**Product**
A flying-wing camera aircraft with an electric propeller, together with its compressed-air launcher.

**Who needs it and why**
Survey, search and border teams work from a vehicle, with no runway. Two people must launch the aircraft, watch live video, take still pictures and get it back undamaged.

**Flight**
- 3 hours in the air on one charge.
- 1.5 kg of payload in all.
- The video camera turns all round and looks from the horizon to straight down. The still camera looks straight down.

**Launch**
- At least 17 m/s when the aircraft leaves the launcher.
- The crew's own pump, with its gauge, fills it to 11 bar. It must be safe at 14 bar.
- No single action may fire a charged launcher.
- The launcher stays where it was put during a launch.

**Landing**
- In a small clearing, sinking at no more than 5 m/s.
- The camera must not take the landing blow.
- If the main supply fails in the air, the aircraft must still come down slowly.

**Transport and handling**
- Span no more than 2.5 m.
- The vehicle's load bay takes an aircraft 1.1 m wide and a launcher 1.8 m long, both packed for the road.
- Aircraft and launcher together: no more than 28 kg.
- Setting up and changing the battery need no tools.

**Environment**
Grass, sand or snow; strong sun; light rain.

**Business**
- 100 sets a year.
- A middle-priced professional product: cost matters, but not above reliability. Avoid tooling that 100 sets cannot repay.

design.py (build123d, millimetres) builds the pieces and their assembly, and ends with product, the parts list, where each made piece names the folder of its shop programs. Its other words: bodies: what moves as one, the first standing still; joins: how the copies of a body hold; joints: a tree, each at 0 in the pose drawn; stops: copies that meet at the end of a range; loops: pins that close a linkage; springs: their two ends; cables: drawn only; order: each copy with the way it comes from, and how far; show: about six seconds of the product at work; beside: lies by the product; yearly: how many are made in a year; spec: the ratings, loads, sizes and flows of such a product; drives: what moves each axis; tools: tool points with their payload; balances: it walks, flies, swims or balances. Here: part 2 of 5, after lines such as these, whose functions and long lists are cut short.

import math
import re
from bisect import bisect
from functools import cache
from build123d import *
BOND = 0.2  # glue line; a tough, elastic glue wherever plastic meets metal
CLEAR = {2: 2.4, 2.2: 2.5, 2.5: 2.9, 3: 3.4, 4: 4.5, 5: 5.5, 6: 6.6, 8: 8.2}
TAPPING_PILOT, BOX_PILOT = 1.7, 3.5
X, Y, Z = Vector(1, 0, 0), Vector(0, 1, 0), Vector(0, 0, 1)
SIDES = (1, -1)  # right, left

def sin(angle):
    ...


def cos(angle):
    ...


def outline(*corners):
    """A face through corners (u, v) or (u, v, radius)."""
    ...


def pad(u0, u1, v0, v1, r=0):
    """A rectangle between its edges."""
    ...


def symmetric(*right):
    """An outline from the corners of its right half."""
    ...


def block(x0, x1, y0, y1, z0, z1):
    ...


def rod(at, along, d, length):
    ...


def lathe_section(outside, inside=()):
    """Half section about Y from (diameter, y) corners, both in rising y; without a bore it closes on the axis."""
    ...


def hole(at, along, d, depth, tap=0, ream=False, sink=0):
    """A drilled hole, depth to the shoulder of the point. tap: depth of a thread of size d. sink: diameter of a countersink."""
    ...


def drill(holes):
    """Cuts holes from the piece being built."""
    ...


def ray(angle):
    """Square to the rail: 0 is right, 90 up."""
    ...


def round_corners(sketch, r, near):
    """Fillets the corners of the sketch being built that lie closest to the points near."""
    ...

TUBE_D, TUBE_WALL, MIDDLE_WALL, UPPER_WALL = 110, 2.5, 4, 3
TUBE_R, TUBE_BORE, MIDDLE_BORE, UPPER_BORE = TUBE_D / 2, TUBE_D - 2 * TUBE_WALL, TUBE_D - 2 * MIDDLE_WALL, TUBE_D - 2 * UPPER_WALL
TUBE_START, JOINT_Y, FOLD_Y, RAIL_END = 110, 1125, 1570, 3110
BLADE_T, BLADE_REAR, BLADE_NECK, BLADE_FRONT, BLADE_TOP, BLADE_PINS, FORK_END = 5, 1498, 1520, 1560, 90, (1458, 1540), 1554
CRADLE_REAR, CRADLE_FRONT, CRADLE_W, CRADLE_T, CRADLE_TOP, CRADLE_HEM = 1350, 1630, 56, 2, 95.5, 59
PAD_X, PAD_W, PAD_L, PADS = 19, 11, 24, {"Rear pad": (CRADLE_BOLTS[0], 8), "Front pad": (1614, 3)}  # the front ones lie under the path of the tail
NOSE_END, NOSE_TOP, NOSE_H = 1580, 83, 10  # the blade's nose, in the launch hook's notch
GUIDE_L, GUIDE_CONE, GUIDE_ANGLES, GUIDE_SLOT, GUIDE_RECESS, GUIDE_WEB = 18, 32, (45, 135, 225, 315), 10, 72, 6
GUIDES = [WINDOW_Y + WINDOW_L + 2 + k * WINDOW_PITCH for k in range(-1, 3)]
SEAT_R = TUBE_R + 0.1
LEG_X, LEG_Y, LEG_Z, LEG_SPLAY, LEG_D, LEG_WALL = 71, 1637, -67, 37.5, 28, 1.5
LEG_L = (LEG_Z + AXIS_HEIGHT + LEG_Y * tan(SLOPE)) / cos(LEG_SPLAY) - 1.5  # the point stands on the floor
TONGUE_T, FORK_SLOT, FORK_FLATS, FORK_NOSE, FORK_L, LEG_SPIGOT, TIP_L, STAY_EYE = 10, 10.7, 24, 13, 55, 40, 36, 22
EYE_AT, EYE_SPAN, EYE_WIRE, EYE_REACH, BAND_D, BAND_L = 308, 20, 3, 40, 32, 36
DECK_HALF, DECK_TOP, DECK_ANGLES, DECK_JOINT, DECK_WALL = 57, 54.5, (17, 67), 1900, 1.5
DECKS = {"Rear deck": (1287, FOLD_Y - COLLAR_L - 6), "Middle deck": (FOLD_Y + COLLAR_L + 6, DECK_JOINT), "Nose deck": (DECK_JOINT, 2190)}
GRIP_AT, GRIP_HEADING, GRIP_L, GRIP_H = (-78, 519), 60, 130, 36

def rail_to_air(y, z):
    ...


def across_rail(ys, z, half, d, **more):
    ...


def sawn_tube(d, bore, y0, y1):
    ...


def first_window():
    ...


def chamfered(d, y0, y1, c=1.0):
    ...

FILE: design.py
def leg_plane(s):
    """At the leg's pivot, from the bracket's middle: +y down the leg, +x along the pivot, outward."""
    return Plane(origin=(s * LEG_X, 0, LEG_Z), x_dir=(s * cos(LEG_SPLAY), 0, sin(LEG_SPLAY)), z_dir=(0, s, 0))


BRACKET_HOLES = [hole(leg_plane(s).origin + leg_plane(s).x_dir * TONGUE_T / 2, -leg_plane(s).x_dir, CLEAR[8], TONGUE_T + 1) for s in SIDES]


def make_leg_bracket():
    """Each tongue is square behind and round in front, so its leg stops when spread and when folded forward."""
    r, half = LEG_D / 2, TONGUE_T / 2
    tongue = [leg_plane(1).from_local_coords((u, v, 0)) for u, v in ((-half, -r - 12), (-half, r), (half, r), (half, -r - 12))]
    with BuildPart() as bracket:
        with BuildSketch(Plane.XZ):
            add(symmetric((24, -TUBE_R - 8, 30), (tongue[0].X, tongue[0].Z, 6.5), *[(p.X, p.Z) for p in tongue[1:3]], (tongue[3].X, tongue[3].Z, 6.5), (TUBE_R + 6, -8, 2)))
            Circle(SEAT_R, mode=Mode.SUBTRACT)
        extrude(amount=r, both=True)
        for s in SIDES:
            corner = block(-half - 1, half + 1, 0, r + 1, *sorted((0, s * (r + 1)))) - rod((-TONGUE_T, 0, 0), X, 2 * r, 2 * TONGUE_T)
            add(leg_plane(s).location * corner, mode=Mode.SUBTRACT)
        drill(BRACKET_HOLES)
    return bracket.part


LEG_BORE = LEG_D - 2 * LEG_WALL
LEG_FORK = [(LEG_D - 6, -FORK_NOSE), (LEG_D, 5 - FORK_NOSE), (LEG_D, FORK_L), (LEG_BORE - 0.15, FORK_L), *chamfered(LEG_BORE - 0.15, 0, FORK_L + LEG_SPIGOT)[2:]], ()
LEG_FORK_HOLES, FORK_FLOOR, FLAT_END = across_rail([0], 0, FORK_FLATS / 2, CLEAR[8]), LEG_D / 2 + 0.05, 12


def make_leg_fork():
    with BuildPart() as fork:
        revolve(lathe_section(*LEG_FORK), Axis.Y)
        add(block(-FORK_SLOT / 2, FORK_SLOT / 2, -LEG_D, FORK_FLOOR, -LEG_D, LEG_D), mode=Mode.SUBTRACT)
        add([block(*sorted((s * FORK_FLATS / 2, s * LEG_D)), -LEG_D, FLAT_END, -LEG_D, LEG_D) for s in SIDES], mode=Mode.SUBTRACT)
        drill(LEG_FORK_HOLES)
    return fork.part


LEG_HOLES = across_rail([EYE_AT + s * EYE_SPAN / 2 for s in SIDES], 0, BAND_D / 2, CLEAR[3])


def make_leg_tube():
    with BuildPart() as tube:
        sawn_tube(LEG_D, LEG_BORE, FORK_L, LEG_L - TIP_L)
        drill(LEG_HOLES)
    return tube.part


def make_leg_band():
    with BuildPart() as band:
        sawn_tube(BAND_D, LEG_D + 0.2, EYE_AT - BAND_L / 2, EYE_AT + BAND_L / 2)
        drill(LEG_HOLES)
    return band.part


LEG_TIP = [*chamfered(LEG_BORE - 0.15, -TIP_L - LEG_SPIGOT, 0)[:2], (LEG_BORE - 0.15, -TIP_L), (LEG_D, -TIP_L), (LEG_D, -14), (3, 0)], ()
LEG_TIP_HOLES = [hole((0, -STAY_EYE, LEG_D / 2), -Z, 4, LEG_D + 1)]


def make_leg_tip():
    with BuildPart() as tip:
        revolve(lathe_section(*LEG_TIP), Axis.Y)
        drill(LEG_TIP_HOLES)
    return tip.part


EYE_END, EYE_BEND, EYE_THREAD = BAND_D / 2 + 5, 5, BAND_D + 10


def make_cord_eye():  # U-bolt, M3
    with BuildPart() as eye:
        with BuildLine() as path:
            FilletPolyline((EYE_END, -EYE_SPAN / 2), (-EYE_REACH, -EYE_SPAN / 2), (-EYE_REACH, EYE_SPAN / 2), (EYE_END, EYE_SPAN / 2), radius=EYE_BEND)
        with BuildSketch(Plane(origin=(EYE_END, -EYE_SPAN / 2, 0), z_dir=-X)):
            Circle(EYE_WIRE / 2)
        sweep(path=path.wire())
    return eye.part


def deck_section(y, full, inset=0.0):
    """Between the tube and a square shoulder; full runs from 0, a thin skin, to 1. With an inset it is the hollow."""
    seat, (a0, a1) = TUBE_R + 0.15 - inset, (DECK_ANGLES[0] + 5 * inset, DECK_ANGLES[1] - 5 * inset)
    angles = [a0 + (a1 - a0) * k / 10 for k in range(11)]
    shoulder = [((cos(a) / (DECK_HALF - inset)) ** 8 + (sin(a) / (DECK_TOP - inset)) ** 8) ** (-1 / 8) for a in angles]
    top = Edge.make_spline([ray(a) * (seat + 1.2 + full * (r - seat - 1.2)) + Y * y for a, r in zip(angles, shoulder)], parameters=list(range(11)))
    under = Edge.make_three_point_arc(*[ray(a) * seat + Y * y for a in (a1, (a0 + a1) / 2, a0)])
    return Face(Wire([top, Edge.make_line(top @ 1, under @ 0), under, Edge.make_line(under @ 1, top @ 0)]))


@cache
def make_deck(name, side):
    """Fairings that square off the tube's top beside the cradle."""
    y0, y1 = DECKS[name]
    taper = {"Rear deck": (y0, y0 + 60), "Nose deck": (y1, y1 - 120)}.get(name)
    with BuildPart() as deck:
        if taper:
            loft([deck_section(taper[0] + (taper[1] - taper[0]) * k / 6, 1 - (1 - k / 6) ** 2) for k in range(7)])
            extrude(deck_section(taper[1], 1), amount=y1 - y0 - abs(taper[1] - taper[0]), dir=Y if taper[0] == y0 else -Y)
        else:
            extrude(deck_section(y0, 1), amount=y1 - y0, dir=Y)
        hollow = y0 + (60 if name == "Rear deck" else DECK_WALL), y1 - (120 if name == "Nose deck" else DECK_WALL)
        extrude(deck_section(hollow[0], 1, DECK_WALL), amount=hollow[1] - hollow[0], dir=Y, mode=Mode.SUBTRACT)
        if y0 > FOLD_Y:
            extrude(Plane.YZ * first_window(), amount=TUBE_D, mode=Mode.SUBTRACT)
        if name == "Nose deck":
            add(rod(Y * (GUIDES[0] + GUIDE_L / 2), ray(GUIDE_ANGLES[0]), 9, TUBE_D), mode=Mode.SUBTRACT)
        if side < 0:
            mirror(about=Plane.YZ, mode=Mode.REPLACE)
    return deck.part


def make_grip():
    """The lanyard's hand grip, lying on its side."""
    with BuildPart() as grip:
        with BuildSketch():
            add(symmetric((14, 0, 8), (24, 0.6 * GRIP_L, 40), (16, GRIP_L - 22, 6), (16, GRIP_L - 16)))
        extrude(amount=GRIP_H)
        chamfer(grip.edges().group_by(Axis.Z)[0] + grip.edges().group_by(Axis.Z)[-1], 4)
        revolve(Pos(0, 0, GRIP_H / 2) * lathe_section([(20, GRIP_L - 18), (20, GRIP_L - 12), *chamfered(GRIP_H - 2, GRIP_L - 12, GRIP_L, 3)]), Axis((0, 0, GRIP_H / 2), Y))
        add([block(-30, 30, y, y + 11, 11, GRIP_H - 11) - block(-9, 9, 0, GRIP_L, 0, GRIP_H) for y in range(16, 100, 14)], mode=Mode.SUBTRACT)
        add(rod((0, -1, GRIP_H / 2), Y, 5, GRIP_L + 2), mode=Mode.SUBTRACT)
    return grip.part


# ================================================================ aircraft: lines
# Aircraft frame: origin on the thrust line at the trailing edge, +y forward; z = 0 is the chord plane and the seam of the skins.
SKIN = 1.4
SEAM = 0.09  # half the glue line between the skins
ROOT_X, ROOT_GAP, PANEL_END = 426, 0.25, 830  # fold joint; where the drooped tip begins
KINK_X, KINK_R, DROOP = 857, 140, 15
CAP_X, CAP_R, CAP_ANGLE, CAP_DROP = 1118, 22, 75, 12  # the turned-down end
TAIL_R, SPINE_L, SPINE_W, SPINE_FLARE = 41, 400, 64, 0.5  # the ridge that runs into the motor housing
# x, trailing edge, leading edge, height of the upper and depth of the lower inner face
BODY_LINES = [(0, 0, 568, 62, 52), (25, 0, 563, 61, 51), (50, 0, 547, 57, 47), (66, 5, 531, 53, 43), (83, 16, 508, 49, 38), (102, 26, 474, 44, 33),
              (118, 31, 440, 40, 29), (134, 34, 411, 37, 26), (156, 35, 384, 34, 22), (190, 35, 355, 30, 18), (233, 30, 328, 27, 15),
              (282, 22, 303, 24, 13), (353, 7, 268, 21.5, 10.5), (400, 1, 246, 20, 9.5), (ROOT_X, 0, 233, 19.5, 9)]
PANEL_LINES = [(ROOT_X, 0, 233, 19.5, 9), (KINK_X, 0, 161, 12, 5.5), (1128, -5, 102, 6.5, 3), (1170, -14, 78, 2, 1.5)]  # x along the drooped span
FOIL_POINTS, STATION_STEP = 30, (ROOT_X - ROOT_GAP) / 30
BODY_STATIONS = tuple(STATION_STEP * k for k in range(-30, 31))
PANEL_STATIONS = (ROOT_X + ROOT_GAP, (ROOT_X + PANEL_END) / 2, PANEL_END - BOND)


def between(table, x, smooth=True):
    """The row at x: on straight lines, or on a curve through the rows that never overshoots them."""
    k = min(max(bisect([r[0] for r in table], x) - 1, 0), len(table) - 2)
    h, columns = table[k + 1][0] - table[k][0], range(1, len(table[0]))
    t = (x - table[k][0]) / h
    if not smooth or t > 1:
        return [table[k][i] + t * (table[k + 1][i] - table[k][i]) for i in columns]

    def slope(j, i):
        rates = [(table[m + 1][i] - table[m][i]) / (table[m + 1][0] - table[m][0]) for m in (j - 1, j) if 0 <= m < len(table) - 1]
        return rates[0] * (j > 0) if len(rates) == 1 else 2 * rates[0] * rates[1] / sum(rates) if rates[0] * rates[1] > 0 else 0

    return [(1 + 2 * t) * (1 - t) ** 2 * table[k][i] + t * (1 - t) ** 2 * h * slope(k, i) + t * t * (3 - 2 * t) * table[k + 1][i] + t * t * (t - 1) * h * slope(k + 1, i) for i in columns]


@cache
def lines(x, panel):
    return between(PANEL_LINES, x, False) if panel else between(BODY_LINES, abs(x))


def inner_point(x, u, side, panel):
    """(y, z) on the inner face of the upper (side 1) or lower (-1) skin; u runs from the leading edge, 0, to the trailing edge, 1."""
    rear, front, high, deep = lines(x, panel)
    s = u * u
    y = front + (rear - front) * s
    foil = 2.969 * u - 1.26 * s - 3.516 * s ** 2 + 2.843 * s ** 3 - 1.036 * s ** 4  # NACA four-digit thickness
    z = foil * (high * (1 - s * s / 4) if side > 0 else deep * (1 + s * s * min(1, abs(x) / ROOT_X + 0.4)))  # reflexed
    across = abs(x) / (SPINE_W + SPINE_FLARE * y)
    if not panel and across < 1 and y < SPINE_L:
        z += TAIL_R * (1 - y / SPINE_L) ** (1.25 if side > 0 else 2.5) * (1 - across ** 2.3) ** 2 * (1 - (1 - u) ** 12)
    return y, side * (z + SEAM)


def skin_point(x, u, side, panel, out=0.0):
    """The same, set out from the inner face by out, within the section."""
    (y, z), (yu, zu), (y0, z0), (y1, z1) = (inner_point(x + dx, u + du, side, panel) for dx, du in ((0, 0), (0, 1e-4), (-0.05, 0), (0.05, 0)))
    nx, ny, nz = (yu - y) * (z1 - z0) - (zu - z) * (y1 - y0), 0.1 * (zu - z), 0.1 * (y - yu)
    step = side * out * math.hypot(nx, ny, nz) / (ny * ny + nz * nz)
    return y + step * ny * (u < 1), z + step * nz * (u > 0)


def skin_z(x, y, side, out=0.0):
    """Height of the skin over a point of the plan."""
    low, high = 0.0, 1.0
    for _ in range(22):
        u = (low + high) / 2
        at, z = skin_point(x, u, side, abs(x) > ROOT_X, out)
        low, high = (u, high) if at > y else (low, u)
    return z


def on_skin(x, y, side):
    """The plane that touches the outer face there, its z pointing out."""
    z = lambda dx, dy: skin_z(x + dx, y + dy, side, SKIN)
    return Plane(origin=(x, y, z(0, 0)), z_dir=Vector(z(-1, 0) - z(1, 0), z(0, -1) - z(0, 1), 2) * side)


@cache
def foil_edge(x, side, panel, out=0.0, end=1.0):
    steps = [k / FOIL_POINTS for k in range(FOIL_POINTS + 1)]
    return Edge.make_spline([(x, *skin_point(x, u * end, side, panel, out)) for u in steps], parameters=steps)


def between_edges(a, b):
    """The face between two curves that run the same way, closed by lines where their ends don't meet."""
    start, end = ([Edge.make_line(a @ t, b @ t)] if (a @ t - b @ t).length > 1e-6 else [] for t in (0, 1))
    return Face(Wire([a, *end, b, *start]))


def stations(x0, x1):
    return PANEL_STATIONS if x0 > ROOT_X else tuple(x for x in BODY_STATIONS if x0 - 2 * STATION_STEP < x < x1 + 2 * STATION_STEP)


@cache
def shell(side, at, inner=0.0, outer=SKIN):
    """A skin, uncut, lofted through the wing sections at the stations at."""
    with BuildPart() as skin:
        loft([between_edges(foil_edge(x, side, x > ROOT_X, inner), foil_edge(x, side, x > ROOT_X, outer)) for x in at])
    return skin.part


@cache
def wing_body(at, out=SKIN + BOND):
    """The solid wing, for what is fitted to its outside."""
    with BuildPart() as wing:
        loft([between_edges(foil_edge(x, 1, x > ROOT_X, out), foil_edge(x, -1, x > ROOT_X, out)) for x in at])
    return wing.part


def inner_outline(u0, u1, height, top=None, count=None):
    """What fits between the skins from u0 to u1; height(u, side) is the room there."""
    count = count or max(4, round((u1 - u0) / 12))
    steps = [u0 + (u1 - u0) * k / count for k in range(count + 1)]
    lower, upper = (Edge.make_spline([(u, height(u, s)) for u in steps]) for s in (-1, 1))
    face = between_edges(lower, upper if top is None else Edge.make_line((u0, top), (u1, top)))
    return face if face.normal_at().Z > 0 else -face


def rib_outline(x0, x1, y0, y1, top=None, gap=BOND):
    return inner_outline(y0, y1, lambda y, s: s * min(abs(skin_z(x, y, s, -gap)) for x in (x0, x1)), top)


def spar_outline(y0, y1, x0, x1):
    return inner_outline(x0, x1, lambda x, s: s * min(abs(skin_z(x, y, s, -BOND)) for y in (y0, y1)))


# ================================================================ aircraft
PLY, SPAR_T, FLOOR_T, PLAY = 3, 3, 3, 0.1
KEEL_X, KEEL_REAR, MID_RIB_X, BAY_RIB_X, END_RIB_X = 66, 45, 165, 295, ROOT_X - 3.5
LOCK_X, FOLD_MID, FOLD_Z, FOLD_R, FOLD_ANGLE, FOLD_PIN = 368, 155, 24.5, 5, 130, 5
FITTING_W, TONGUE_W, FITTING_Z, TONGUE_TOP = 22, 10, (-6, 16), 3
BODY_BOLTS, PANEL_BOLTS = ((343, 5), (395, 9.5)), ((452, 4.5), (478, 4.5))
SPAR_Y, PANEL_SPAR_Y, REAR_SPAR_Y = FOLD_MID + FITTING_W / 2, FOLD_MID - TONGUE_W / 2 - SPAR_T, 37
LAP, LANE_Y, LANE_Z, STUD_Y = 12, 132, 4, 70  # depth of the cross laps; the servo leads' way; the incidence stud
FLOOR_Z, TRAY_Z, DECK_Z, DECK_T, BULKHEAD_AT = -36, 15, 12, 3, 411
FLOOR_TOP, FLOOR_TABS, TRAY_TABS, DECK_TABS, TAB = FLOOR_Z + FLOOR_T, (205, 345), (88, 148), (432, 482), 16
# 30 upright cells of size 21700; so far forward that the centre of gravity lies 5% of the mean chord ahead of the neutral point
BATTERY_Y, BATTERY_SIZE, BATTERY_PAD, STRAPS, STRAP_W = 274, (108, 136, 74), 3, (305, 370), 25
# the landing cushion lies packed between its tray and the battery lid
CUSHION_Z, CUSHION_T, CUSHION_RIB, CUSHION_RIB_X, CUSHION_HALF, CUSHION_Y = 46, 1.4, 8, 29, 50, (182, 386)
SNAPS, SNAP_T, SNAP_BARB, SNAP_GAP = [(18, 124, 14), (62, 342, 36)], 1.3, 1.4, 0.2  # x of the rib's face, y, width
SNAP_LEAD_IN, SNAP_RIB_T, LID_RIB_T, LID_RIB_HEIGHTS = 3.5, 3, 2, (1.2, 6)  # the barbs' noses, the tray's ribs that they bear on, and the lid's cross ribs
BLOWER_X, BLOWER_D, BLOWER_H, BLOWER_SPOUT, BLOWER_EAR, BLOWER_BOSS = 3, 45, 26, 14, 27, 6
STOP_Y, STOP_T, STOP_H, STOP_TAB_X, STOP_TAB_Z = 268, 5, 12, 30, -14
HOOK_T, HOOK_REAR, HOOK_FRONT, HOOK_SHOULDER, HOOK_JAW, HOOK_TENON = 3, 196, 250, STOP_Y - 2, 10, (-30, -20)
HOOK_PIN_D, HOOK_PIN_L, RISER_AT, RISER_X = 4, 16, (220, -58), 5  # the riser's eye lies under the centre of gravity
HOOK_PIN_AT = (HOOK_SHOULDER - 5, FLOOR_TOP + HOOK_PIN_D / 2)
DOUBLER_Z, DOUBLER_HALF, DOUBLER_Y = FLOOR_Z - FLOOR_T, 20, (236, 286)  # under the keel plate, round the end of the hook's slot
LID_REAR, LID_STEP, LID_TAIL_END, LID_FRONT, LID_HALF, LID_TONGUE, LID_GAP = 14, 100, 112, 393.5, 73, 27, 0.4
LID_LOCKS, LOCK_BOSS = [(80, 375, 44.5), (-80, 375, 44.5), (0, 61, 41)], 2  # x, y, top of the post
HATCH_Y, HATCH_SIZE, HATCH_SCREWS = 476, (57, 64), [(0, 419), (47, 494), (-47, 494)]
DOOR_HALF, DOOR_TAIL, DOOR_REAR, DOOR_WAIST, DOOR_FRONT, FLAP_X = 58, 28, 26, 80, 152, 43
DOOR_AXIS, DOOR_SLOPE, DOOR_R, DOOR_KNUCKLE, DOOR_PIN_L, DOOR_OPEN = (-61, 117, -42.8), 7, 2.6, 34, 50, 95
LATCH_X, LATCH_Y, LATCH_TOP, LATCH_TURN = 42, SPAR_Y - 6, -2, 70
CARRIER_SCREWS, CARRIER_T, CARRIER_POST = [(24.5, 146), (53, 136.5)], 2.5, 6.5
BUTTONS, BUTTON_D = [(126, 288, 1), (126, 300, -1)], 12  # on; stop, under the wing
BEZEL_D, BEZEL_TAIL, BEZEL_TAIL_D, BEZEL_T = 27, 18, 12, 2.5
PROBE_X, PROBE_Z, PROBE_D, PROBE_Y, HOSE_D, HOSE_GRIP = -258, 4, 4, (292, 414), 5.5, 12  # silicone hose 3 x 5.5; it is drawn out through the skin's hole, pushed on the tube and fed back with it
BOOM_X, BOOM_Z, FIN_T, FIN_SCREWS = 379, 3, 4, (-62, -44)
AERIAL_SIZE, AERIAL_Y, AERIAL_TOP, COAX_Z, COAX_NOTCH = (10, 108, 1.6), sum(FIN_SCREWS) / 2, -14, -1.5, 26
# The elevon is located at its horn alone, between the root rib and the edge of the horn's slot. At the tip it is free to grow: sintering takes 1.1 of the gap, and the sun 0.9.
HORN_PLAY, TIP_GAP, TIP_PIN_L, TIP_PIN_SEAT = 0.5, 3, 20, 8
HINGE_Y, ELEVON_X, ELEVON_TRAVEL, HINGE_PIN = 29, (462, PANEL_END - TIP_GAP), 20, 2
PIN_SEAT = HINGE_PIN + 0.1  # the pins are bonded in
LINK_X, LINK_T, ARM, SERVO_Y, SERVO_Z = 448, 3, 20, 104, 2
SERVO_L, SERVO_T, SERVO_H, SERVO_OFF, SERVO_LUGS, SERVO_NECK = 35, 10, 30, 8, (11.5, -30.5), 5
COVER_X, COVER_Y, COVER_SCREWS = (441, 487), (66, 123), ((457, 119), (481, 70))
FAIRING_SCREWS, FAIRING_BOSS, PANEL_RIB_X, BEACON_AT = (11, 128), 5, 640, (868, 32)
TIP_SCREWS, CONNECTOR_D = [(PANEL_END - 20, y) for y in (62, 122)], 9
BALL_Y, BALL_Z, BALL_R, BALL_FLAT, BALL_WALL, BALL_SPLIT = 470, -58, 45, 34, 1.5, 22
YOKE_IN, YOKE_OUT, YOKE_TOP, YOKE_T, PAN_CIRCLE, TILT_SCREW, TILT_FACE = 35, 42, 52, 4, 25, 5, 19
UNIT_X, UNIT_Y, UNIT_SCREW, UNIT_FOOT, LENS_HOLE = 35, 213, (19, 28), 2.5, 30  # radio on the right, still camera on the left
BOARD_AT, BOARD_SIZE, BOARD_LIFT, BOARD_T = (0, UNIT_Y), (120, 76), 35, 1.6  # over both, where the cushion tray leaves room for the XT60 plugs and their leads
BOARD_SCREWS = [(sx * (UNIT_X + UNIT_SCREW[0]), sy * UNIT_SCREW[1]) for sx in SIDES for sy in SIDES]
SOCKETS = {"battery": (42, 13), "controller": (42, -13), "on": (36, 32), "stop": (25, 32), "radio": (11, 32), "payload": (-7, 32), "still camera": (-24, 32), "blower": (-41, 32),
           "right wing": (40, -32), "throttle": (24, -32), "latch": (-9, -32), "autopilot": (-32, -32), "left wing": (-54, -10)}
PLUG_PITCH = 7.2  # XT60
PILOT_AT, PILOT_HOLES, CONTROLLER_AT, RECEIVER_Y, COMPASS_Y = (-30, 126), 30.5, (26, 110), 436, 210
HOUSING_FACE, HOUSING_L, HOUSING_END_R, HOUSING_WALL, HOUSING_RIBS, RIB_GAP, RIB_ROOT, RIB_L = -0.3, 66, 25, 4, 24, 5, 33, 25
HOUSING_BORE, HOUSING_SCREW_Y, TAIL_FRAME_T, TAIL_SPIGOT, MOTOR_D, MOTOR_SHAFT = 52, -7, 8, 12, 35, 5
HOUSING_END = HOUSING_FACE - HOUSING_L
WINDING_D, WINDING_END, BELL_BORE = 30, 40, 31.5
OUTLET_D, OUTLET_R, OUTLETS, VENT_D, VENT_R, HUB_GAP = 5, 20.25, 16, 7, 12, 3  # the cooling air leaves behind the stator, round the motor and through it
YOKE_Y, YOKE_L, YOKE_W, BLADE_PIN_R, BLADE_ROOT, PROP_R, SPINNER_TIP = -80, 10, 16, 18, 8, 196, -107
PROP_ANGLE, BLADE_SWEEP = 122, 9


def on_circle(r, angles):
    return [(r * cos(a), r * sin(a)) for a in angles]


def lid_outline(gap=0.0):
    """The opening under both lids."""
    x, y, _ = LID_LOCKS[0]
    return symmetric((LID_TONGUE - gap, LID_REAR + gap, 24 - gap), (LID_TONGUE - gap, LID_STEP + gap), (LID_HALF - gap, LID_STEP + gap, 6 - gap),
                     (LID_HALF - gap, y - 26, 10), (x + 13 - gap, y - 10, 12), (x + 13 - gap, LID_FRONT - gap, 14 - gap))


def tail_lid_outline(gap=0.0):
    return symmetric((LID_TONGUE - gap, LID_REAR + gap, 24 - gap), (LID_TONGUE - gap, LID_TAIL_END - gap, LID_TAIL_END - LID_STEP - 1 - gap))


def hatch_outline(gap=0.0):
    return Pos(0, HATCH_Y) * Face(Wire([Edge.make_ellipse(HATCH_SIZE[0] - gap, HATCH_SIZE[1] - gap)]))


DOOR_SIDE = [(DOOR_TAIL, DOOR_REAR, 6), (DOOR_HALF, DOOR_WAIST, 20), (DOOR_HALF, DOOR_FRONT, 6)]


def widened(face, by):
    wide = Face(face.outer_wire().offset_2d(by)) if by else face
    return wide if wide.normal_at().Z > 0 else -wide


def door_outline(gap=0.0):
    return widened(symmetric(*DOOR_SIDE), -gap)


def cover_outline(gap=0.0):
    return pad(COVER_X[0] + gap, COVER_X[1] - gap, COVER_Y[0] + gap, COVER_Y[1] - gap, 4 - gap)


def disc(x, y, d):
    return Face(Wire.make_circle(d / 2, Plane((x, y, 0))))


def through(faces, mode=Mode.SUBTRACT):
    """Cuts a skin straight down, as the router does."""
    extrude([Pos(0, 0, -100) * f for f in faces], amount=200, dir=Z, mode=mode)


def body_openings(side):
    """(wide ones, narrow ones), by the cutter that they take."""
    if side > 0:
        return [lid_outline(), hatch_outline(), *[disc(s * LOCK_X, FOLD_MID, 15) for s in SIDES]], [
            pad(*sorted((s * (ROOT_X - 19), s * (ROOT_X + 10))), FOLD_MID - FITTING_W / 2 - 2, FOLD_MID + FITTING_W / 2 + 2, 3) for s in SIDES]
    return [door_outline(), disc(0, BALL_Y, 100), disc(-UNIT_X, UNIT_Y, LENS_HOLE)], [
        pad(-3.5, 3.5, HOOK_REAR - 4, HOOK_FRONT + 4, 3.5), *[pad(*sorted((s * (LOCK_X - 16), s * (ROOT_X + 10))), FOLD_MID - 7, FOLD_MID + 7, 3) for s in SIDES],
        *[pad(s * BOOM_X - 3.5, s * BOOM_X + 3.5, -8, COAX_NOTCH, 3) for s in SIDES]]


def body_holes(side):
    holes = [hole((p := on_skin(x, y, side)).origin, -p.z_dir, BUTTON_D + 0.2, 4) for x, y, s in BUTTONS if s == side]
    return holes + [hole((PROBE_X, lines(PROBE_X, False)[1] + 4, PROBE_Z + 1), -Y, HOSE_D + 1, 14)] * (side > 0)


def make_body_skin(side):
    with BuildPart() as skin:
        add(shell(side, BODY_STATIONS))
        through(sum(body_openings(side), []))
        drill(body_holes(side))
    return skin.part


def panel_openings(side):
    notch = pad(ELEVON_X[0] - 1, PANEL_END + 10, -10, HINGE_Y + 6.5, 3)
    if side < 0:
        return [notch, pad(ROOT_X - 10, ROOT_X + 9, FOLD_MID - 7, FOLD_MID + 7, 3), cover_outline()]
    return [notch, pad(ROOT_X - 10, ROOT_X + 12, FOLD_MID - FITTING_W / 2 - 2, FOLD_MID + FITTING_W / 2 + 2, 3),
            *[pad(LINK_X - 4.5, LINK_X + out, y - 10, y + 10, 3) for y, out in ((HINGE_Y, LINK_T / 2 + HORN_PLAY), (SERVO_Y, 4))]]


def panel_holes(side):
    places = [(LINK_X, y, d) for y, d in zip(FAIRING_SCREWS, (FAIRING_BOSS + 0.5, 2.6))] if side > 0 else [(x, y, 2.6) for x, y in [(LINK_X, FAIRING_SCREWS[0]), *TIP_SCREWS]]
    return [hole((x, y, skin_z(x, y, side, SKIN)), -Z * side, d, 3) for x, y, d in places]


def handed(part, hand):
    """The right-hand piece as it is, or mirrored for the left."""
    with BuildPart() as piece:
        add(part)
        if hand < 0:
            mirror(about=Plane.YZ, mode=Mode.REPLACE)
    return piece.part


@cache
def make_panel_skin(side, hand):
    if hand < 0:
        return handed(make_panel_skin(side, 1), hand)
    with BuildPart() as skin:
        add(shell(side, PANEL_STATIONS))
        through(panel_openings(side))
        drill(panel_holes(side))
    return skin.part


# ---------------------------------------------------------------- frames, cut from plate
def mortises(places, z, t):
    return [pad(y - TAB / 2 - PLAY, y + TAB / 2 + PLAY, z - PLAY, z + t + PLAY) for y in places]


def tenons(places, x0, x1):
    return [pad(x0, x1, y - TAB / 2, y + TAB / 2) for y in places]


def lap_floor(x, y):
    """Where a rib and a spar cross, the spar is notched from above down to this height, and the rib from below."""
    return round(skin_z(x, y, 1) - min(LAP, skin_z(x, y, 1) / 2))


def rib_lap(x, y):
    return pad(y - PLAY, y + SPAR_T + PLAY, -100, lap_floor(x, y) + PLAY)


def spar_lap(x, y, hand=1):
    return pad(*sorted((hand * (x - PLAY), hand * (x + PLY + PLAY))), lap_floor(x, y), 100)


def make_plate(t, faces, openings=(), holes=()):
    with BuildPart() as plate:
        with BuildSketch():
            add(faces)
            if openings:
                add(openings, mode=Mode.SUBTRACT)
        extrude(amount=t)
        if holes:
            drill(holes)
    return plate.part


BULKHEAD_TABS, LOCK_PEG_Z, PEG_D, EAR_W = (-24, 2), 37, 6, 15


def make_keel():
    return make_plate(PLY, rib_outline(KEEL_X, KEEL_X + PLY, KEEL_REAR, 510, gap=BOND / 2), [
        rib_lap(KEEL_X, SPAR_Y), *mortises(FLOOR_TABS, FLOOR_Z, FLOOR_T), *mortises(TRAY_TABS, TRAY_Z, PLY), *mortises(DECK_TABS, DECK_Z, DECK_T),
        *[pad(y - PLAY, y + t + PLAY, z - TAB / 2 - PLAY, z + TAB / 2 + PLAY) for y, t, z in ((STOP_Y, STOP_T, STOP_TAB_Z), *[(BULKHEAD_AT, PLY, z) for z in BULKHEAD_TABS])],
        pad(LID_LOCKS[0][1] - EAR_W / 2 - 0.5, LID_LOCKS[0][1] + EAR_W / 2 + 0.5, LID_LOCKS[0][2] - PLAY, 100),
        disc(LID_LOCKS[0][1], LOCK_PEG_Z, PEG_D + 0.2), pad(95, 150, -20, 4, 11), pad(192, 252, -2, 30, 12), pad(288, 360, -20, 30, 14), pad(428, 485, -22, 2, 11)])


def make_mid_rib():
    return make_plate(PLY, rib_outline(MID_RIB_X, MID_RIB_X + PLY, 60, 362), [
        rib_lap(MID_RIB_X, SPAR_Y), pad(105, 150, -7, 10, 8), pad(190, 265, -10, 18, 11), pad(280, 335, -10, 16, 11)])


def make_bay_rib():
    return make_plate(PLY, rib_outline(BAY_RIB_X, BAY_RIB_X + PLY, 60, SPAR_Y - BOND), [pad(100, 150, -5, 6, 5)])


def make_bay_nose_rib():
    return make_plate(PLY, rib_outline(BAY_RIB_X, BAY_RIB_X + PLY, SPAR_Y + SPAR_T + BOND, 288), [pad(228, 272, -4, 11, 6)])


def make_centre_spar():
    x, tray_seat = ROOT_X - 0.5, pad(-KEEL_X, KEEL_X, CUSHION_Z - PLAY, 100)
    return make_plate(SPAR_T, spar_outline(SPAR_Y, SPAR_Y + SPAR_T, -x, x), [tray_seat, pad(-HOOK_T / 2 - PLAY, HOOK_T / 2 + PLAY, HOOK_TENON[0] - PLAY, HOOK_TENON[1] + PLAY)] + [f for s in SIDES for f in (
        spar_lap(KEEL_X, SPAR_Y, s), spar_lap(MID_RIB_X, SPAR_Y, s), *[disc(s * bx, z, CLEAR[4]) for bx, z in BODY_BOLTS],
        *[pad(*sorted((s * a, s * b)), z0, z1, r) for a, b, z0, z1, r in ((8, 58, 20, 38, 8), (84, 150, -12, 16, 12), (185, 245, -7, 12, 8), (258, 322, -4, 10, 6))])])


def make_panel_spar():
    return make_plate(SPAR_T, spar_outline(PANEL_SPAR_Y, PANEL_SPAR_Y + SPAR_T, ROOT_X + 7, PANEL_END - BOND),
                      [spar_lap(PANEL_RIB_X, PANEL_SPAR_Y), *[disc(x, z, CLEAR[4]) for x, z in PANEL_BOLTS], *[disc(x, 4, 11) for x in range(510, 630, 22)]])


ROOT_RIB_X, STUD_D = ROOT_X + 0.5, 5
ROOT_RIB_HOLES = [hole((HINGE_Y, 0, PLY), -Z, PIN_SEAT, PLY + 1)]


def make_end_rib(x, pinned):
    """Behind the fold fitting: the body's last rib, and the panel's first, which holds the elevon's pin, the stud and the connector."""
    return make_plate(PLY, rib_outline(x, x + PLY, 18, FOLD_MID - FITTING_W / 2 - 0.5), [
        disc(LANE_Y, LANE_Z, CONNECTOR_D + (0.2 if pinned else 5)), disc(STUD_Y, 1, STUD_D + 0.2), pad(84, 116, -4, 7, 5)], ROOT_RIB_HOLES * pinned)


def make_nose_rib(x):
    return make_plate(PLY, rib_outline(x, x + PLY, SPAR_Y + SPAR_T + BOND, 227, gap=BOND / 2), [pad(182, 210, -2, 10, 5)])


def make_panel_rib():
    return make_plate(PLY, rib_outline(PANEL_RIB_X, PANEL_RIB_X + PLY, REAR_SPAR_Y + PLY + BOND, 191), [rib_lap(PANEL_RIB_X, PANEL_SPAR_Y), pad(85, 140, -2, 7, 4)])


def make_rear_spar():
    return make_plate(PLY, spar_outline(REAR_SPAR_Y, REAR_SPAR_Y + PLY, LINK_X + 6, PANEL_END - BOND))


INSIDE, BATTERY_HALF = KEEL_X - PLAY, BATTERY_SIZE[0] / 2
BOARD_POSTS, UNIT_SCREWS = [(BOARD_AT[0] + x, BOARD_AT[1] + y) for x, y in BOARD_SCREWS], [(s * (UNIT_X - UNIT_SCREW[0]), UNIT_Y - UNIT_SCREW[1]) for s in SIDES]

FLOOR_SCREWS = BOARD_POSTS + UNIT_SCREWS
KEEL_PLATE_HOLES = [hole((x, y, FLOOR_T), -Z, 3, FLOOR_T + 3, tap=FLOOR_T + 1) for x, y in FLOOR_SCREWS]


def make_keel_plate():
    """The floor of battery, radio and still camera. The launch hook pushes on the end of its slot, and it passes that on to both keels."""
    return make_plate(FLOOR_T, [pad(-INSIDE, INSIDE, SPAR_Y + SPAR_T + PLAY, BULKHEAD_AT - PLAY), *tenons(FLOOR_TABS, -KEEL_X - PLY, KEEL_X + PLY)], [
        pad(-HOOK_T / 2 - PLAY, HOOK_T / 2 + PLAY, SPAR_Y, HOOK_SHOULDER + PLAY), disc(-UNIT_X, UNIT_Y, LENS_HOLE), pad(UNIT_X - 20, UNIT_X + 20, UNIT_Y - 20, UNIT_Y + 20, 12), pad(-30, 30, 288, 399, 14),
        *[pad(s * STOP_TAB_X - TAB / 2 - PLAY, s * STOP_TAB_X + TAB / 2 + PLAY, STOP_Y - PLAY, STOP_Y + STOP_T + PLAY) for s in SIDES],
        *[pad(*sorted((s * (BATTERY_HALF - 0.5), s * (BATTERY_HALF + 2.5))), y - STRAP_W / 2 - 2, y + STRAP_W / 2 + 2, 1.5) for s in SIDES for y in STRAPS]], KEEL_PLATE_HOLES)


def make_floor_doubler():
    """Shares the launch hook's push with the keel plate, which alone would be near yield at 1.4 MPa."""
    return make_plate(FLOOR_T, pad(-DOUBLER_HALF, DOUBLER_HALF, *DOUBLER_Y, 3), [pad(-HOOK_T / 2 - PLAY, HOOK_T / 2 + PLAY, DOUBLER_Y[0] - 5, HOOK_SHOULDER + PLAY)])


def make_battery_stop():
    """Across the keel plate: it takes the battery's push at launch, and backs the plate where the hook's nose bears up."""
    top, horn = FLOOR_TOP + STOP_H, STOP_TAB_Z + TAB / 2 + 3
    return make_plate(STOP_T, [symmetric((INSIDE, FLOOR_TOP), (INSIDE, horn), (BATTERY_HALF + 4, horn, 3), (BATTERY_HALF + 4, top, 3)), *[f for s in SIDES for f in (
        pad(*sorted((s * (INSIDE - 1), s * (KEEL_X + PLY))), STOP_TAB_Z - TAB / 2, STOP_TAB_Z + TAB / 2), pad(s * STOP_TAB_X - TAB / 2, s * STOP_TAB_X + TAB / 2, FLOOR_Z, FLOOR_TOP + 1))]])


PILOT_SCREWS = [(PILOT_AT[0] + sx * PILOT_HOLES / 2, PILOT_AT[1] + sy * PILOT_HOLES / 2) for sx in SIDES for sy in SIDES]


def make_tray():
    """Carries autopilot and motor controller, and is the roof of the parachute's bay. The latch servo and its arm pass through the opening at its front."""
    return make_plate(PLY, [symmetric((36, DOOR_REAR - 4, 4), (INSIDE, DOOR_WAIST - 8), (INSIDE, SPAR_Y - PLAY)), *tenons(TRAY_TABS, -KEEL_X - PLY, KEEL_X + PLY)], [
        *[disc(x, y, CLEAR[3]) for x, y in PILOT_SCREWS], disc(*LID_LOCKS[2][:2], PEG_D + 0.2), *[disc(x, y, CLEAR[2.2]) for x, y in CARRIER_SCREWS],
        pad(-4, LATCH_X + SERVO_LUGS[0] + 5, LATCH_Y - SERVO_T / 2 - 1, SPAR_Y + 6, 2), pad(LATCH_X - 4.5, LATCH_X + 4.5, LATCH_Y - ARM - 4, SPAR_Y, 3)])


def make_front_bulkhead():
    """Open for the cooling air, which comes in round the camera ball."""
    belly = inner_outline(-INSIDE, INSIDE, lambda x, s: skin_z(x, BULKHEAD_AT + PLY, s, -BOND), DECK_Z + DECK_T)
    return make_plate(PLY, [belly, *[pad(-KEEL_X - PLY, KEEL_X + PLY, z - TAB / 2, z + TAB / 2) for z in BULKHEAD_TABS]], [pad(-40, 40, -42, -8, 12)])


PAN_SCREWS, PAN_HOUSING_SCREWS, RECEIVER_SCREWS = on_circle(PAN_CIRCLE / 2, range(45, 360, 90)), on_circle(29, (40, 140, 220, 320)), ((-13, 0), (13, 0))
CAMERA_DECK_HOLES = [hole((x, RECEIVER_Y, DECK_T), -Z, 3, DECK_T + 3, tap=DECK_T + 1) for x, _ in RECEIVER_SCREWS]


def make_camera_deck():
    return make_plate(DECK_T, [pad(-INSIDE, INSIDE, BULKHEAD_AT + PLY + PLAY, 500), *tenons(DECK_TABS, -KEEL_X - PLY, KEEL_X + PLY)], [
        disc(0, BALL_Y, 13), *[disc(x, BALL_Y + y, CLEAR[3]) for x, y in PAN_SCREWS], *[disc(x, BALL_Y + y, CLEAR[2.2]) for x, y in PAN_HOUSING_SCREWS],
        *[pad(*sorted((s * 32, s * 56)), 428, 486, 10) for s in SIDES]], CAMERA_DECK_HOLES)


HOOK_HOLES = [hole((*HOOK_PIN_AT, HOOK_T), -Z, HOOK_PIN_D + 0.1, HOOK_T + 1), *[hole((*RISER_AT, z), way, 6, HOOK_T - 1, sink=8) for z, way in ((HOOK_T, -Z), (0, Z))]]


def make_launch_hook():
    """A tenon in the spar; a shoulder, a nose and a cross pin against the keel plate and its doubler. Below the belly are the riser's eye and a notch,
    which lies along the rail, and whose jaw holds the aircraft down on the pusher."""
    root, jaw, heel = SPAR_Y + SPAR_T + PLAY, NOSE_TOP - NOSE_H - 0.5, BLADE_FRONT + 4
    low, high = HOOK_TENON
    notch = [(*rail_to_air(y, z), r) for y, z, r in ((heel, NOSE_TOP, 2), (NOSE_END, NOSE_TOP, 1), (NOSE_END, jaw, 1), (heel + 5, jaw, 2), (heel + 5, jaw - HOOK_JAW, 3), (NOSE_END + 14, jaw - HOOK_JAW, 8))]
    return make_plate(HOOK_T, outline(
        (SPAR_Y, high), (SPAR_Y, low), (root, low), (root, -46, 2), (HOOK_REAR, -46, 2), *notch, (HOOK_FRONT, -58, 10), (HOOK_FRONT, -48, 1), (STOP_Y + STOP_T + 3, -48, 4),
        (STOP_Y + STOP_T + 3, DOUBLER_Z), (HOOK_SHOULDER, DOUBLER_Z), (HOOK_SHOULDER, FLOOR_TOP + 8, 2), (HOOK_REAR, high + 3, 10), (root, high + 3, 1), (root, high)), holes=HOOK_HOLES)


def make_belly_rest():
    """Stands on a front pad of the cradle, so that the pad can lie lower than the tail that passes over it."""
    (y, t), ends = PADS["Front pad"], (232, 252, 272)
    sole = [(*rail_to_air(y + s * PAD_L / 2, CRADLE_TOP + t), 4) for s in SIDES]
    with BuildPart() as rest:
        with BuildSketch(Plane.YZ):
            add(outline(*[(v, skin_z(PAD_X, v, -1, SKIN + BOND)) for v in ends], *sole))
        extrude(amount=PAD_W / 2 - 1.5, both=True)
    return rest.part


def make_fin():
    """An aerial stands upright in its slot, far from metal and battery; the slot runs on to the tab's front edge for the lead."""
    rear, front = (AERIAL_Y + s * (AERIAL_SIZE[0] / 2 + 0.5) for s in (-1, 1))
    with BuildPart() as fin:
        with BuildSketch():
            add(outline((-88, -2, 1), (-90, -124, 4), (-32, -124, 8), (-29, -9), (-36, -9), (-36, 8, 1), (-70, 8, 1), (-70, -6)))
            add([disc(y, BOOM_Z, CLEAR[2.2]) for y in FIN_SCREWS], mode=Mode.SUBTRACT)
        extrude(amount=FIN_T)
        with BuildSketch(Plane.XY.offset(FIN_T / 2)):
            add(outline((rear, -130), (front, -130), (front, COAX_Z - 2, 4), (-33, COAX_Z - 2), (-33, COAX_Z + 1.5), (rear, COAX_Z + 1.5, 10)))
        extrude(amount=AERIAL_SIZE[2] / 2 + PLAY, both=True, mode=Mode.SUBTRACT)
    return fin.part


def make_aerial():
    width, length, t = AERIAL_SIZE
    return make_plate(t, pad(-width / 2, width / 2, -length, 0, 1))


# ---------------------------------------------------------------- fold joint (both fittings have their origin under the pin, on the chord plane)
def fitting_holes(bolts, half, pin):
    return [hole((0, half, FOLD_Z), -Y, pin, 2 * half + 2, ream=True), *[hole((x - ROOT_X, half, z), -Y, CLEAR[4], 2 * half + 1) for x, z in bolts]]


BODY_FITTING_HOLES = [*fitting_holes(BODY_BOLTS, FITTING_W / 2, FOLD_PIN), hole((LOCK_X - ROOT_X, 0, FITTING_Z[1]), -Z, CLEAR[5], FITTING_Z[1])]
PANEL_FITTING_HOLES = [*fitting_holes(PANEL_BOLTS, TONGUE_W / 2, FOLD_PIN + 0.05), hole((LOCK_X - ROOT_X, 0, TONGUE_TOP), -Z, 5, 13, tap=11)]
FORK_GAP, FORK_BACK, TONGUE_END, STOP_R = TONGUE_W + 0.3, FOLD_R + 1.5, LOCK_X - ROOT_X - 9, 9


def make_body_fitting():
    low, high = FITTING_Z
    with BuildPart() as fitting:
        with BuildSketch(Plane.XZ) as side:
            add(outline((-90, low, 3), (-ROOT_GAP, low), (-ROOT_GAP, FOLD_Z), (-16, FOLD_Z, 3), (-16, high, 3.5), (-90, high, 3)))
            add(disc(0, FOLD_Z, 2 * FOLD_R))
            round_corners(side, 1.6, [(-FOLD_R, FOLD_Z), (0, FOLD_Z - FOLD_R)])
        extrude(amount=FITTING_W / 2, both=True)
        with BuildSketch(Plane.XY.offset(TONGUE_TOP)):
            add(pad(TONGUE_END - 7, FORK_GAP, -FORK_GAP / 2, FORK_GAP / 2, FORK_GAP / 2))
        extrude(amount=2 * low, mode=Mode.SUBTRACT)
        add(block(-FORK_BACK, 2 * FOLD_R, -FORK_GAP / 2, FORK_GAP / 2, low, 2 * FOLD_Z), mode=Mode.SUBTRACT)
        drill(BODY_FITTING_HOLES)
    return fitting.part


def make_panel_fitting():
    """The lock screw draws its tongue up; the lug on its knuckle ends the fold."""
    low, high = FITTING_Z
    with BuildPart() as fitting:
        with BuildSketch(Plane.XZ):
            add(outline((TONGUE_END, low, 2), (62, low, 3), (62, high - 1, 3), (STOP_R, high - 1, 3), (STOP_R, FOLD_Z + 3, 3), (STOP_R * cos(180 - FOLD_ANGLE), FOLD_Z + STOP_R * sin(180 - FOLD_ANGLE)),
                        (0, FOLD_Z), (ROOT_GAP, TONGUE_TOP, 3), (TONGUE_END, TONGUE_TOP, 1)))
            add(disc(0, FOLD_Z, 2 * FOLD_R))
        extrude(amount=TONGUE_W / 2, both=True)
        drill(PANEL_FITTING_HOLES)
    return fitting.part


STUD = [(4, -PLY), (STUD_D, 0.5 - PLY), (STUD_D, 1.5), (3, 5)], ()


def make_turned(shape):
    with BuildPart() as piece:
        revolve(lathe_section(*shape), Axis.Y)
    return piece.part


def make_ring_screw(d, length, head):
    """A quick screw whose ring folds flat on its head."""
    with BuildPart() as screw:
        revolve(Plane.XZ * lathe_section([(d - 1, -length), (d, 0.5 - length), (d, 0), (13, 0), (13, head)]), Axis.Z)
        with Locations((0, 0, head + 0.5)):
            Torus(5.2, 1)
    return screw.part


# ---------------------------------------------------------------- lids
LID_STATIONS = stations(-LID_HALF - 20, LID_HALF + 20)


def lid_shell(plan, locks=()):
    """Adds the upper skin within plan, with a sunk seat for each ring screw."""
    add(shell(1, LID_STATIONS))
    through([plan], Mode.INTERSECT)
    for x, y, z in locks:
        add(rod((x, y, z), Z, 18, 20) & wing_body(LID_STATIONS, SKIN / 2))
        add([rod((x, y, z + LOCK_BOSS), Z, 15, 20), rod((x, y, z - 1), Z, CLEAR[4], 20)], mode=Mode.SUBTRACT)


def lid_ribs(play=0.0):
    """Two cross ribs tie the roots of each pair of snap arms, so that the arms bend and the thin lid does not."""
    ribs = []
    for (x, y, width), height in zip(SNAPS, LID_RIB_HEIGHTS):
        half, under = x + SNAP_GAP + SNAP_T / 2, shell(1, LID_STATIONS, -height - play, SKIN / 2)
        for at in (y + s * (width - LID_RIB_T) / 2 for s in SIDES):
            ribs.append(under & block(-half, half, at - LID_RIB_T / 2 - play, at + LID_RIB_T / 2 + play, 0, 100))
    return ribs


def make_battery_lid():
    """Four snaps hold it on the cushion's tray against the suction at top speed; the filling cushion lifts it off them."""
    hook = CUSHION_Z - CUSHION_RIB + SNAP_GAP + SNAP_BARB
    with BuildPart() as lid:
        lid_shell(lid_outline(LID_GAP) - [tail_lid_outline(), pad(-LID_HALF, LID_HALF, 0, LID_STEP + LID_GAP), *[disc(x, y, EAR_W + 0.5) for x, y, _ in LID_LOCKS[:2]]])
        for x, y, width in SNAPS:
            inner, reach, top = x + SNAP_GAP, SNAP_GAP + SNAP_BARB, skin_z(x + SNAP_GAP + SNAP_T / 2, y, 1, SKIN / 2)
            tip = hook - reach - SNAP_LEAD_IN
            arm = [(inner, top), (inner, hook), (inner - reach, hook - reach), (inner, tip), (inner + SNAP_T, tip), (inner + SNAP_T, top)]
            with BuildSketch(Plane.XZ.offset(-y)):
                add([outline(*[(s * u, z) for u, z in arm]) for s in SIDES])
            extrude(amount=width / 2, both=True)
        add(lid_ribs())
    return lid.part


BLOWER_SCREWS = [(BLOWER_X, UNIT_Y + s * BLOWER_EAR) for s in SIDES]


def make_cushion_tray():
    """The cushion's floor. Two ring screws hold its ears, the tail lid its tongue, and it lies on the spar; it lifts out with cushion, blower and lid on it."""
    (neck, snap_y, _), (half, _, _), (ear_x, ear_y, ear_z), cross, low = *SNAPS, LID_LOCKS[0], BATTERY_Y - 2, CUSHION_Z - CUSHION_RIB
    with BuildPart() as tray:
        with BuildSketch(Plane.XY.offset(CUSHION_Z)):
            add(symmetric((10, LID_TAIL_END - 6, 2), (10, LID_TAIL_END + 2), (neck, LID_TAIL_END + 2, 2), (neck, snap_y + 10), (CUSHION_HALF + 2, CUSHION_Y[0] - 2, 10), (half, cross - 22), (half, CUSHION_Y[1] + 4, 4)))
            add(disc(BLOWER_X, UNIT_Y, BLOWER_SPOUT + 0.4), mode=Mode.SUBTRACT)
        extrude(amount=CUSHION_T)
        with BuildSketch(Plane.XY.offset(CUSHION_Z)):  # ribs
            add([pad(*sorted((s * (x - t), s * x)), y0, y1) for s in SIDES for x, t, y0, y1 in (
                (neck, SNAP_RIB_T, snap_y - 8, SPAR_Y - 1), (CUSHION_RIB_X, CUSHION_T, SPAR_Y + SPAR_T + 1, cross), (half, SNAP_RIB_T, cross - 22, CUSHION_Y[1]))])
            add(pad(-half, half, cross - CUSHION_T, cross))
        extrude(amount=-CUSHION_RIB)
        for x, y, width in SNAPS:  # the ramps that the lid's barbs bear on
            with BuildSketch(Plane.XZ.offset(-y)):
                add([outline((s * x, low + SNAP_BARB), (s * (x - SNAP_BARB), low), (s * x, low)) for s in SIDES])
            extrude(amount=width / 2 + 1, both=True, mode=Mode.SUBTRACT)
        with BuildSketch(Plane.XY.offset(ear_z)):
            add([pad(*sorted((s * (half - CUSHION_T), s * ear_x)), ear_y - EAR_W / 2, ear_y + EAR_W / 2) for s in SIDES] + [disc(s * ear_x, ear_y, EAR_W) for s in SIDES])
            add([disc(s * ear_x, ear_y, CLEAR[4]) for s in SIDES], mode=Mode.SUBTRACT)
        extrude(amount=LOCK_BOSS)
        add(block(-8, 8, LID_TAIL_END - 6, LID_TAIL_END - 1, CUSHION_Z, 100) & shell(1, LID_STATIONS, -2.5, -PLAY))
        add([rod((x, y, CUSHION_Z), -Z, 6, BLOWER_BOSS) for x, y in BLOWER_SCREWS])
        add([rod((x, y, CUSHION_Z), -Z, TAPPING_PILOT, BLOWER_BOSS) for x, y in BLOWER_SCREWS], mode=Mode.SUBTRACT)
    return tray.part


def make_landing_cushion():
    """As packed, with its neck over the blower's spout."""
    with BuildPart() as pack:
        with BuildSketch(Plane.XY.offset(CUSHION_Z + CUSHION_T)):
            add(pad(-CUSHION_HALF, CUSHION_HALF, *CUSHION_Y, 14))
        extrude(amount=16)
        add([shell(1, LID_STATIONS, -PLAY, 20), *lid_ribs(PLAY), rod((BLOWER_X, UNIT_Y, CUSHION_Z), Z, BLOWER_SPOUT, 7)], mode=Mode.SUBTRACT)
    return pack.part


def make_blower():
    """Draws in from below, and blows up through its spout."""
    with BuildPart() as blower:
        with BuildSketch(Plane.XY.offset(-BLOWER_BOSS)):
            SlotCenterToCenter(2 * BLOWER_EAR, 7, rotation=90)
            add([disc(0, s * BLOWER_EAR, CLEAR[2.2]) for s in SIDES] + [disc(0, 0, BLOWER_SPOUT)], mode=Mode.SUBTRACT)
        extrude(amount=-2)
        revolve(Plane.XZ * lathe_section([(BLOWER_D - 6, -BLOWER_H), (BLOWER_D, 3 - BLOWER_H), (BLOWER_D, 0), (BLOWER_SPOUT, 0), (BLOWER_SPOUT, 6)], [(BLOWER_SPOUT - 2, -BLOWER_H), (BLOWER_SPOUT - 2, 6)]), Axis.Z)
    return blower.part


def make_tail_lid():
    """Over the plugs of the motor's leads."""
    with BuildPart() as lid:
        lid_shell(tail_lid_outline(LID_GAP), LID_LOCKS[2:])
    return lid.part


INSERT_ROOM = 5, 8


def make_lock_block():
    """On the keel's outer face, under the ear of the cushion's tray."""
    x, _, top = LID_LOCKS[0]
    with BuildPart() as lock:
        with BuildSketch(Plane.XY.offset(top)):
            add(outline((KEEL_X + PLY + PLAY - x, -7), (7, -7, 6), (7, 7, 6), (KEEL_X + PLY + PLAY - x, 7)))
        extrude(amount=-14)
        add(rod((KEEL_X - x, 0, LOCK_PEG_Z), X, PEG_D, PLY + 1))
        add(rod((0, 0, top), -Z, *INSERT_ROOM), mode=Mode.SUBTRACT)
    return lock.part


def make_lock_post():
    top = LID_LOCKS[2][2]
    with BuildPart() as post:
        revolve(Plane.XZ * lathe_section([(PEG_D, TRAY_Z), (PEG_D, TRAY_Z + PLY), (15, TRAY_Z + PLY), (11, TRAY_Z + 12), (11, top)]), Axis.Z)
        add(rod((0, 0, top), -Z, *INSERT_ROOM), mode=Mode.SUBTRACT)
    return post.part


def hatch_seats():
    return [on_skin(x, y, 1) for x, y in HATCH_SCREWS]


def make_nose_hatch():
    with BuildPart() as hatch:
        add(shell(1, stations(-HATCH_SIZE[0], HATCH_SIZE[0])))
        through([hatch_outline(LID_GAP)], Mode.INTERSECT)
        add([rod(p.origin + p.z_dir, -p.z_dir, CLEAR[2.2], 4) for p in hatch_seats()], mode=Mode.SUBTRACT)
    return hatch.part


def make_hatch_ring():
    with BuildPart() as ring:
        add(shell(1, BODY_STATIONS, -BOND - 1.5, -BOND))
        through([hatch_outline(-7) - hatch_outline(12)], Mode.INTERSECT)
        add([rod(p.origin - p.z_dir * (SKIN + 1), -p.z_dir, 6, 7) for p in hatch_seats()])
        add([rod(p.origin, -p.z_dir, TAPPING_PILOT, 12) for p in hatch_seats()], mode=Mode.SUBTRACT)
    return ring.part


LATCH_Z = LATCH_TOP - SERVO_H - SERVO_NECK  # middle of the latch arm
LATCH_SCREWS = [(LATCH_X + lug, LATCH_TOP - SERVO_H / 2) for lug in SERVO_LUGS]


def make_latch_carrier():
    """Hangs the latch servo through the tray. With lid and door open, two screws from above free it, and it lifts out with the servo on it."""
    (right, z), (left, _), front, top, half = *LATCH_SCREWS, SPAR_Y - 0.3, TRAY_Z + PLY, CARRIER_POST / 2
    with BuildPart() as carrier:
        with BuildSketch(Plane.XY.offset(top)):
            add(outline((left - half, front), (left - half, 150, 3), (21, 141, 3), (LATCH_X + 5, 141, 2), (LATCH_X + 5, 132, 3), (right + 8, 132, 3), (right + 8, front)))
            add([disc(x, y, CLEAR[2.2]) for x, y in CARRIER_SCREWS], mode=Mode.SUBTRACT)
        extrude(amount=CARRIER_T)
        with BuildSketch(Plane.XZ.offset(-front)):
            add(pad(left - half, right + half, z - 4, top))
            add([pad(left + half, right - half, z - 8, LATCH_TOP + 1, 1), *[disc(x, z, TAPPING_PILOT) for x in (left, right)]], mode=Mode.SUBTRACT)
        extrude(amount=front - LATCH_Y - 1)
    return carrier.part


DOOR_HINGE = Plane(origin=DOOR_AXIS, x_dir=X, z_dir=(0, sin(DOOR_SLOPE), cos(DOOR_SLOPE)))  # y along the pin, which follows the belly
DOOR_STATIONS = stations(-DOOR_HALF, DOOR_HALF)
DOOR_T, DOOR_RIM = 4, 5  # thick inside a thin rim, because the pilot chute's spring bears on it far behind hinge and latch


def make_parachute_door():
    """Hinged at its left side, so that it hangs edge-on to the air and out of the canopy's way. It has a catch inside at the front, a notch for the riser, and the two small belly flaps."""
    with BuildPart() as door:
        add(shell(-1, DOOR_STATIONS))
        field = extrude(Pos(0, 0, -60) * door_outline(LID_GAP + DOOR_RIM), amount=60, dir=Z, mode=Mode.PRIVATE)
        add(field & shell(-1, DOOR_STATIONS, SKIN - DOOR_T, SKIN / 2))
        through([door_outline(LID_GAP) - pad(RISER_X - 2.5, RISER_X + 2.5, DOOR_FRONT - 6, DOOR_FRONT + 6, 2)], Mode.INTERSECT)
        with BuildSketch(DOOR_HINGE.location * Plane.XZ.location):
            add([disc(0, 0, 2 * DOOR_R), outline((0, -DOOR_R), (16, -DOOR_R), (16, 5), (4, 5), (4, 1.5), (0, 1.5))])
        arm = extrude(amount=DOOR_KNUCKLE / 2, both=True, mode=Mode.PRIVATE)
        add(arm - wing_body(DOOR_STATIONS, SKIN / 2))
        add(DOOR_HINGE.location * rod(-Y * DOOR_KNUCKLE, Y, HINGE_PIN + 0.3, 2 * DOOR_KNUCKLE), mode=Mode.SUBTRACT)
        with BuildSketch(Plane.XZ.offset(-(LATCH_Y - ARM - 2))):
            floor = skin_z(LATCH_X - 9, LATCH_Y - ARM, -1, SKIN / 2)
            add(outline((LATCH_X - 7, floor), (LATCH_X - 11, floor), (LATCH_X - 11, LATCH_Z + 5, 2), (LATCH_X + 4, LATCH_Z + 5, 1), (LATCH_X + 4, LATCH_Z + 1.9), (LATCH_X - 7, LATCH_Z + 1.9)))
        extrude(amount=-7)
        for s in SIDES:
            root = [(v, skin_z(FLAP_X, v, -1, SKIN / 2)) for v in (72, 94, 116)]
            extrude(Plane.YZ.offset(s * FLAP_X - 0.6) * outline(*root, (84, -62, 2)), amount=1.2, dir=X)
    return door.part


def make_door_hinge():
    """Bonded under the belly; the door's arm meets its bridge when open."""
    half = DOOR_KNUCKLE / 2 + 0.3
    with BuildPart() as hinge:
        with BuildSketch(DOOR_HINGE.location * Plane.XZ.location):
            add(outline((-12, 3, 1), (-7, -DOOR_R, 3), (DOOR_R, -DOOR_R, DOOR_R), (DOOR_R, 12), (-12, 12)))
        extrude(amount=DOOR_PIN_L / 2, both=True)
        add(wing_body(stations(DOOR_AXIS[0] - 12, DOOR_AXIS[0])), mode=Mode.SUBTRACT)
        add([DOOR_HINGE.location * cut for cut in (block(-DOOR_R - 0.25, 5, -half, half, -5, 12), rod(-Y * DOOR_PIN_L, Y, PIN_SEAT, 2 * DOOR_PIN_L))], mode=Mode.SUBTRACT)
    return hinge.part
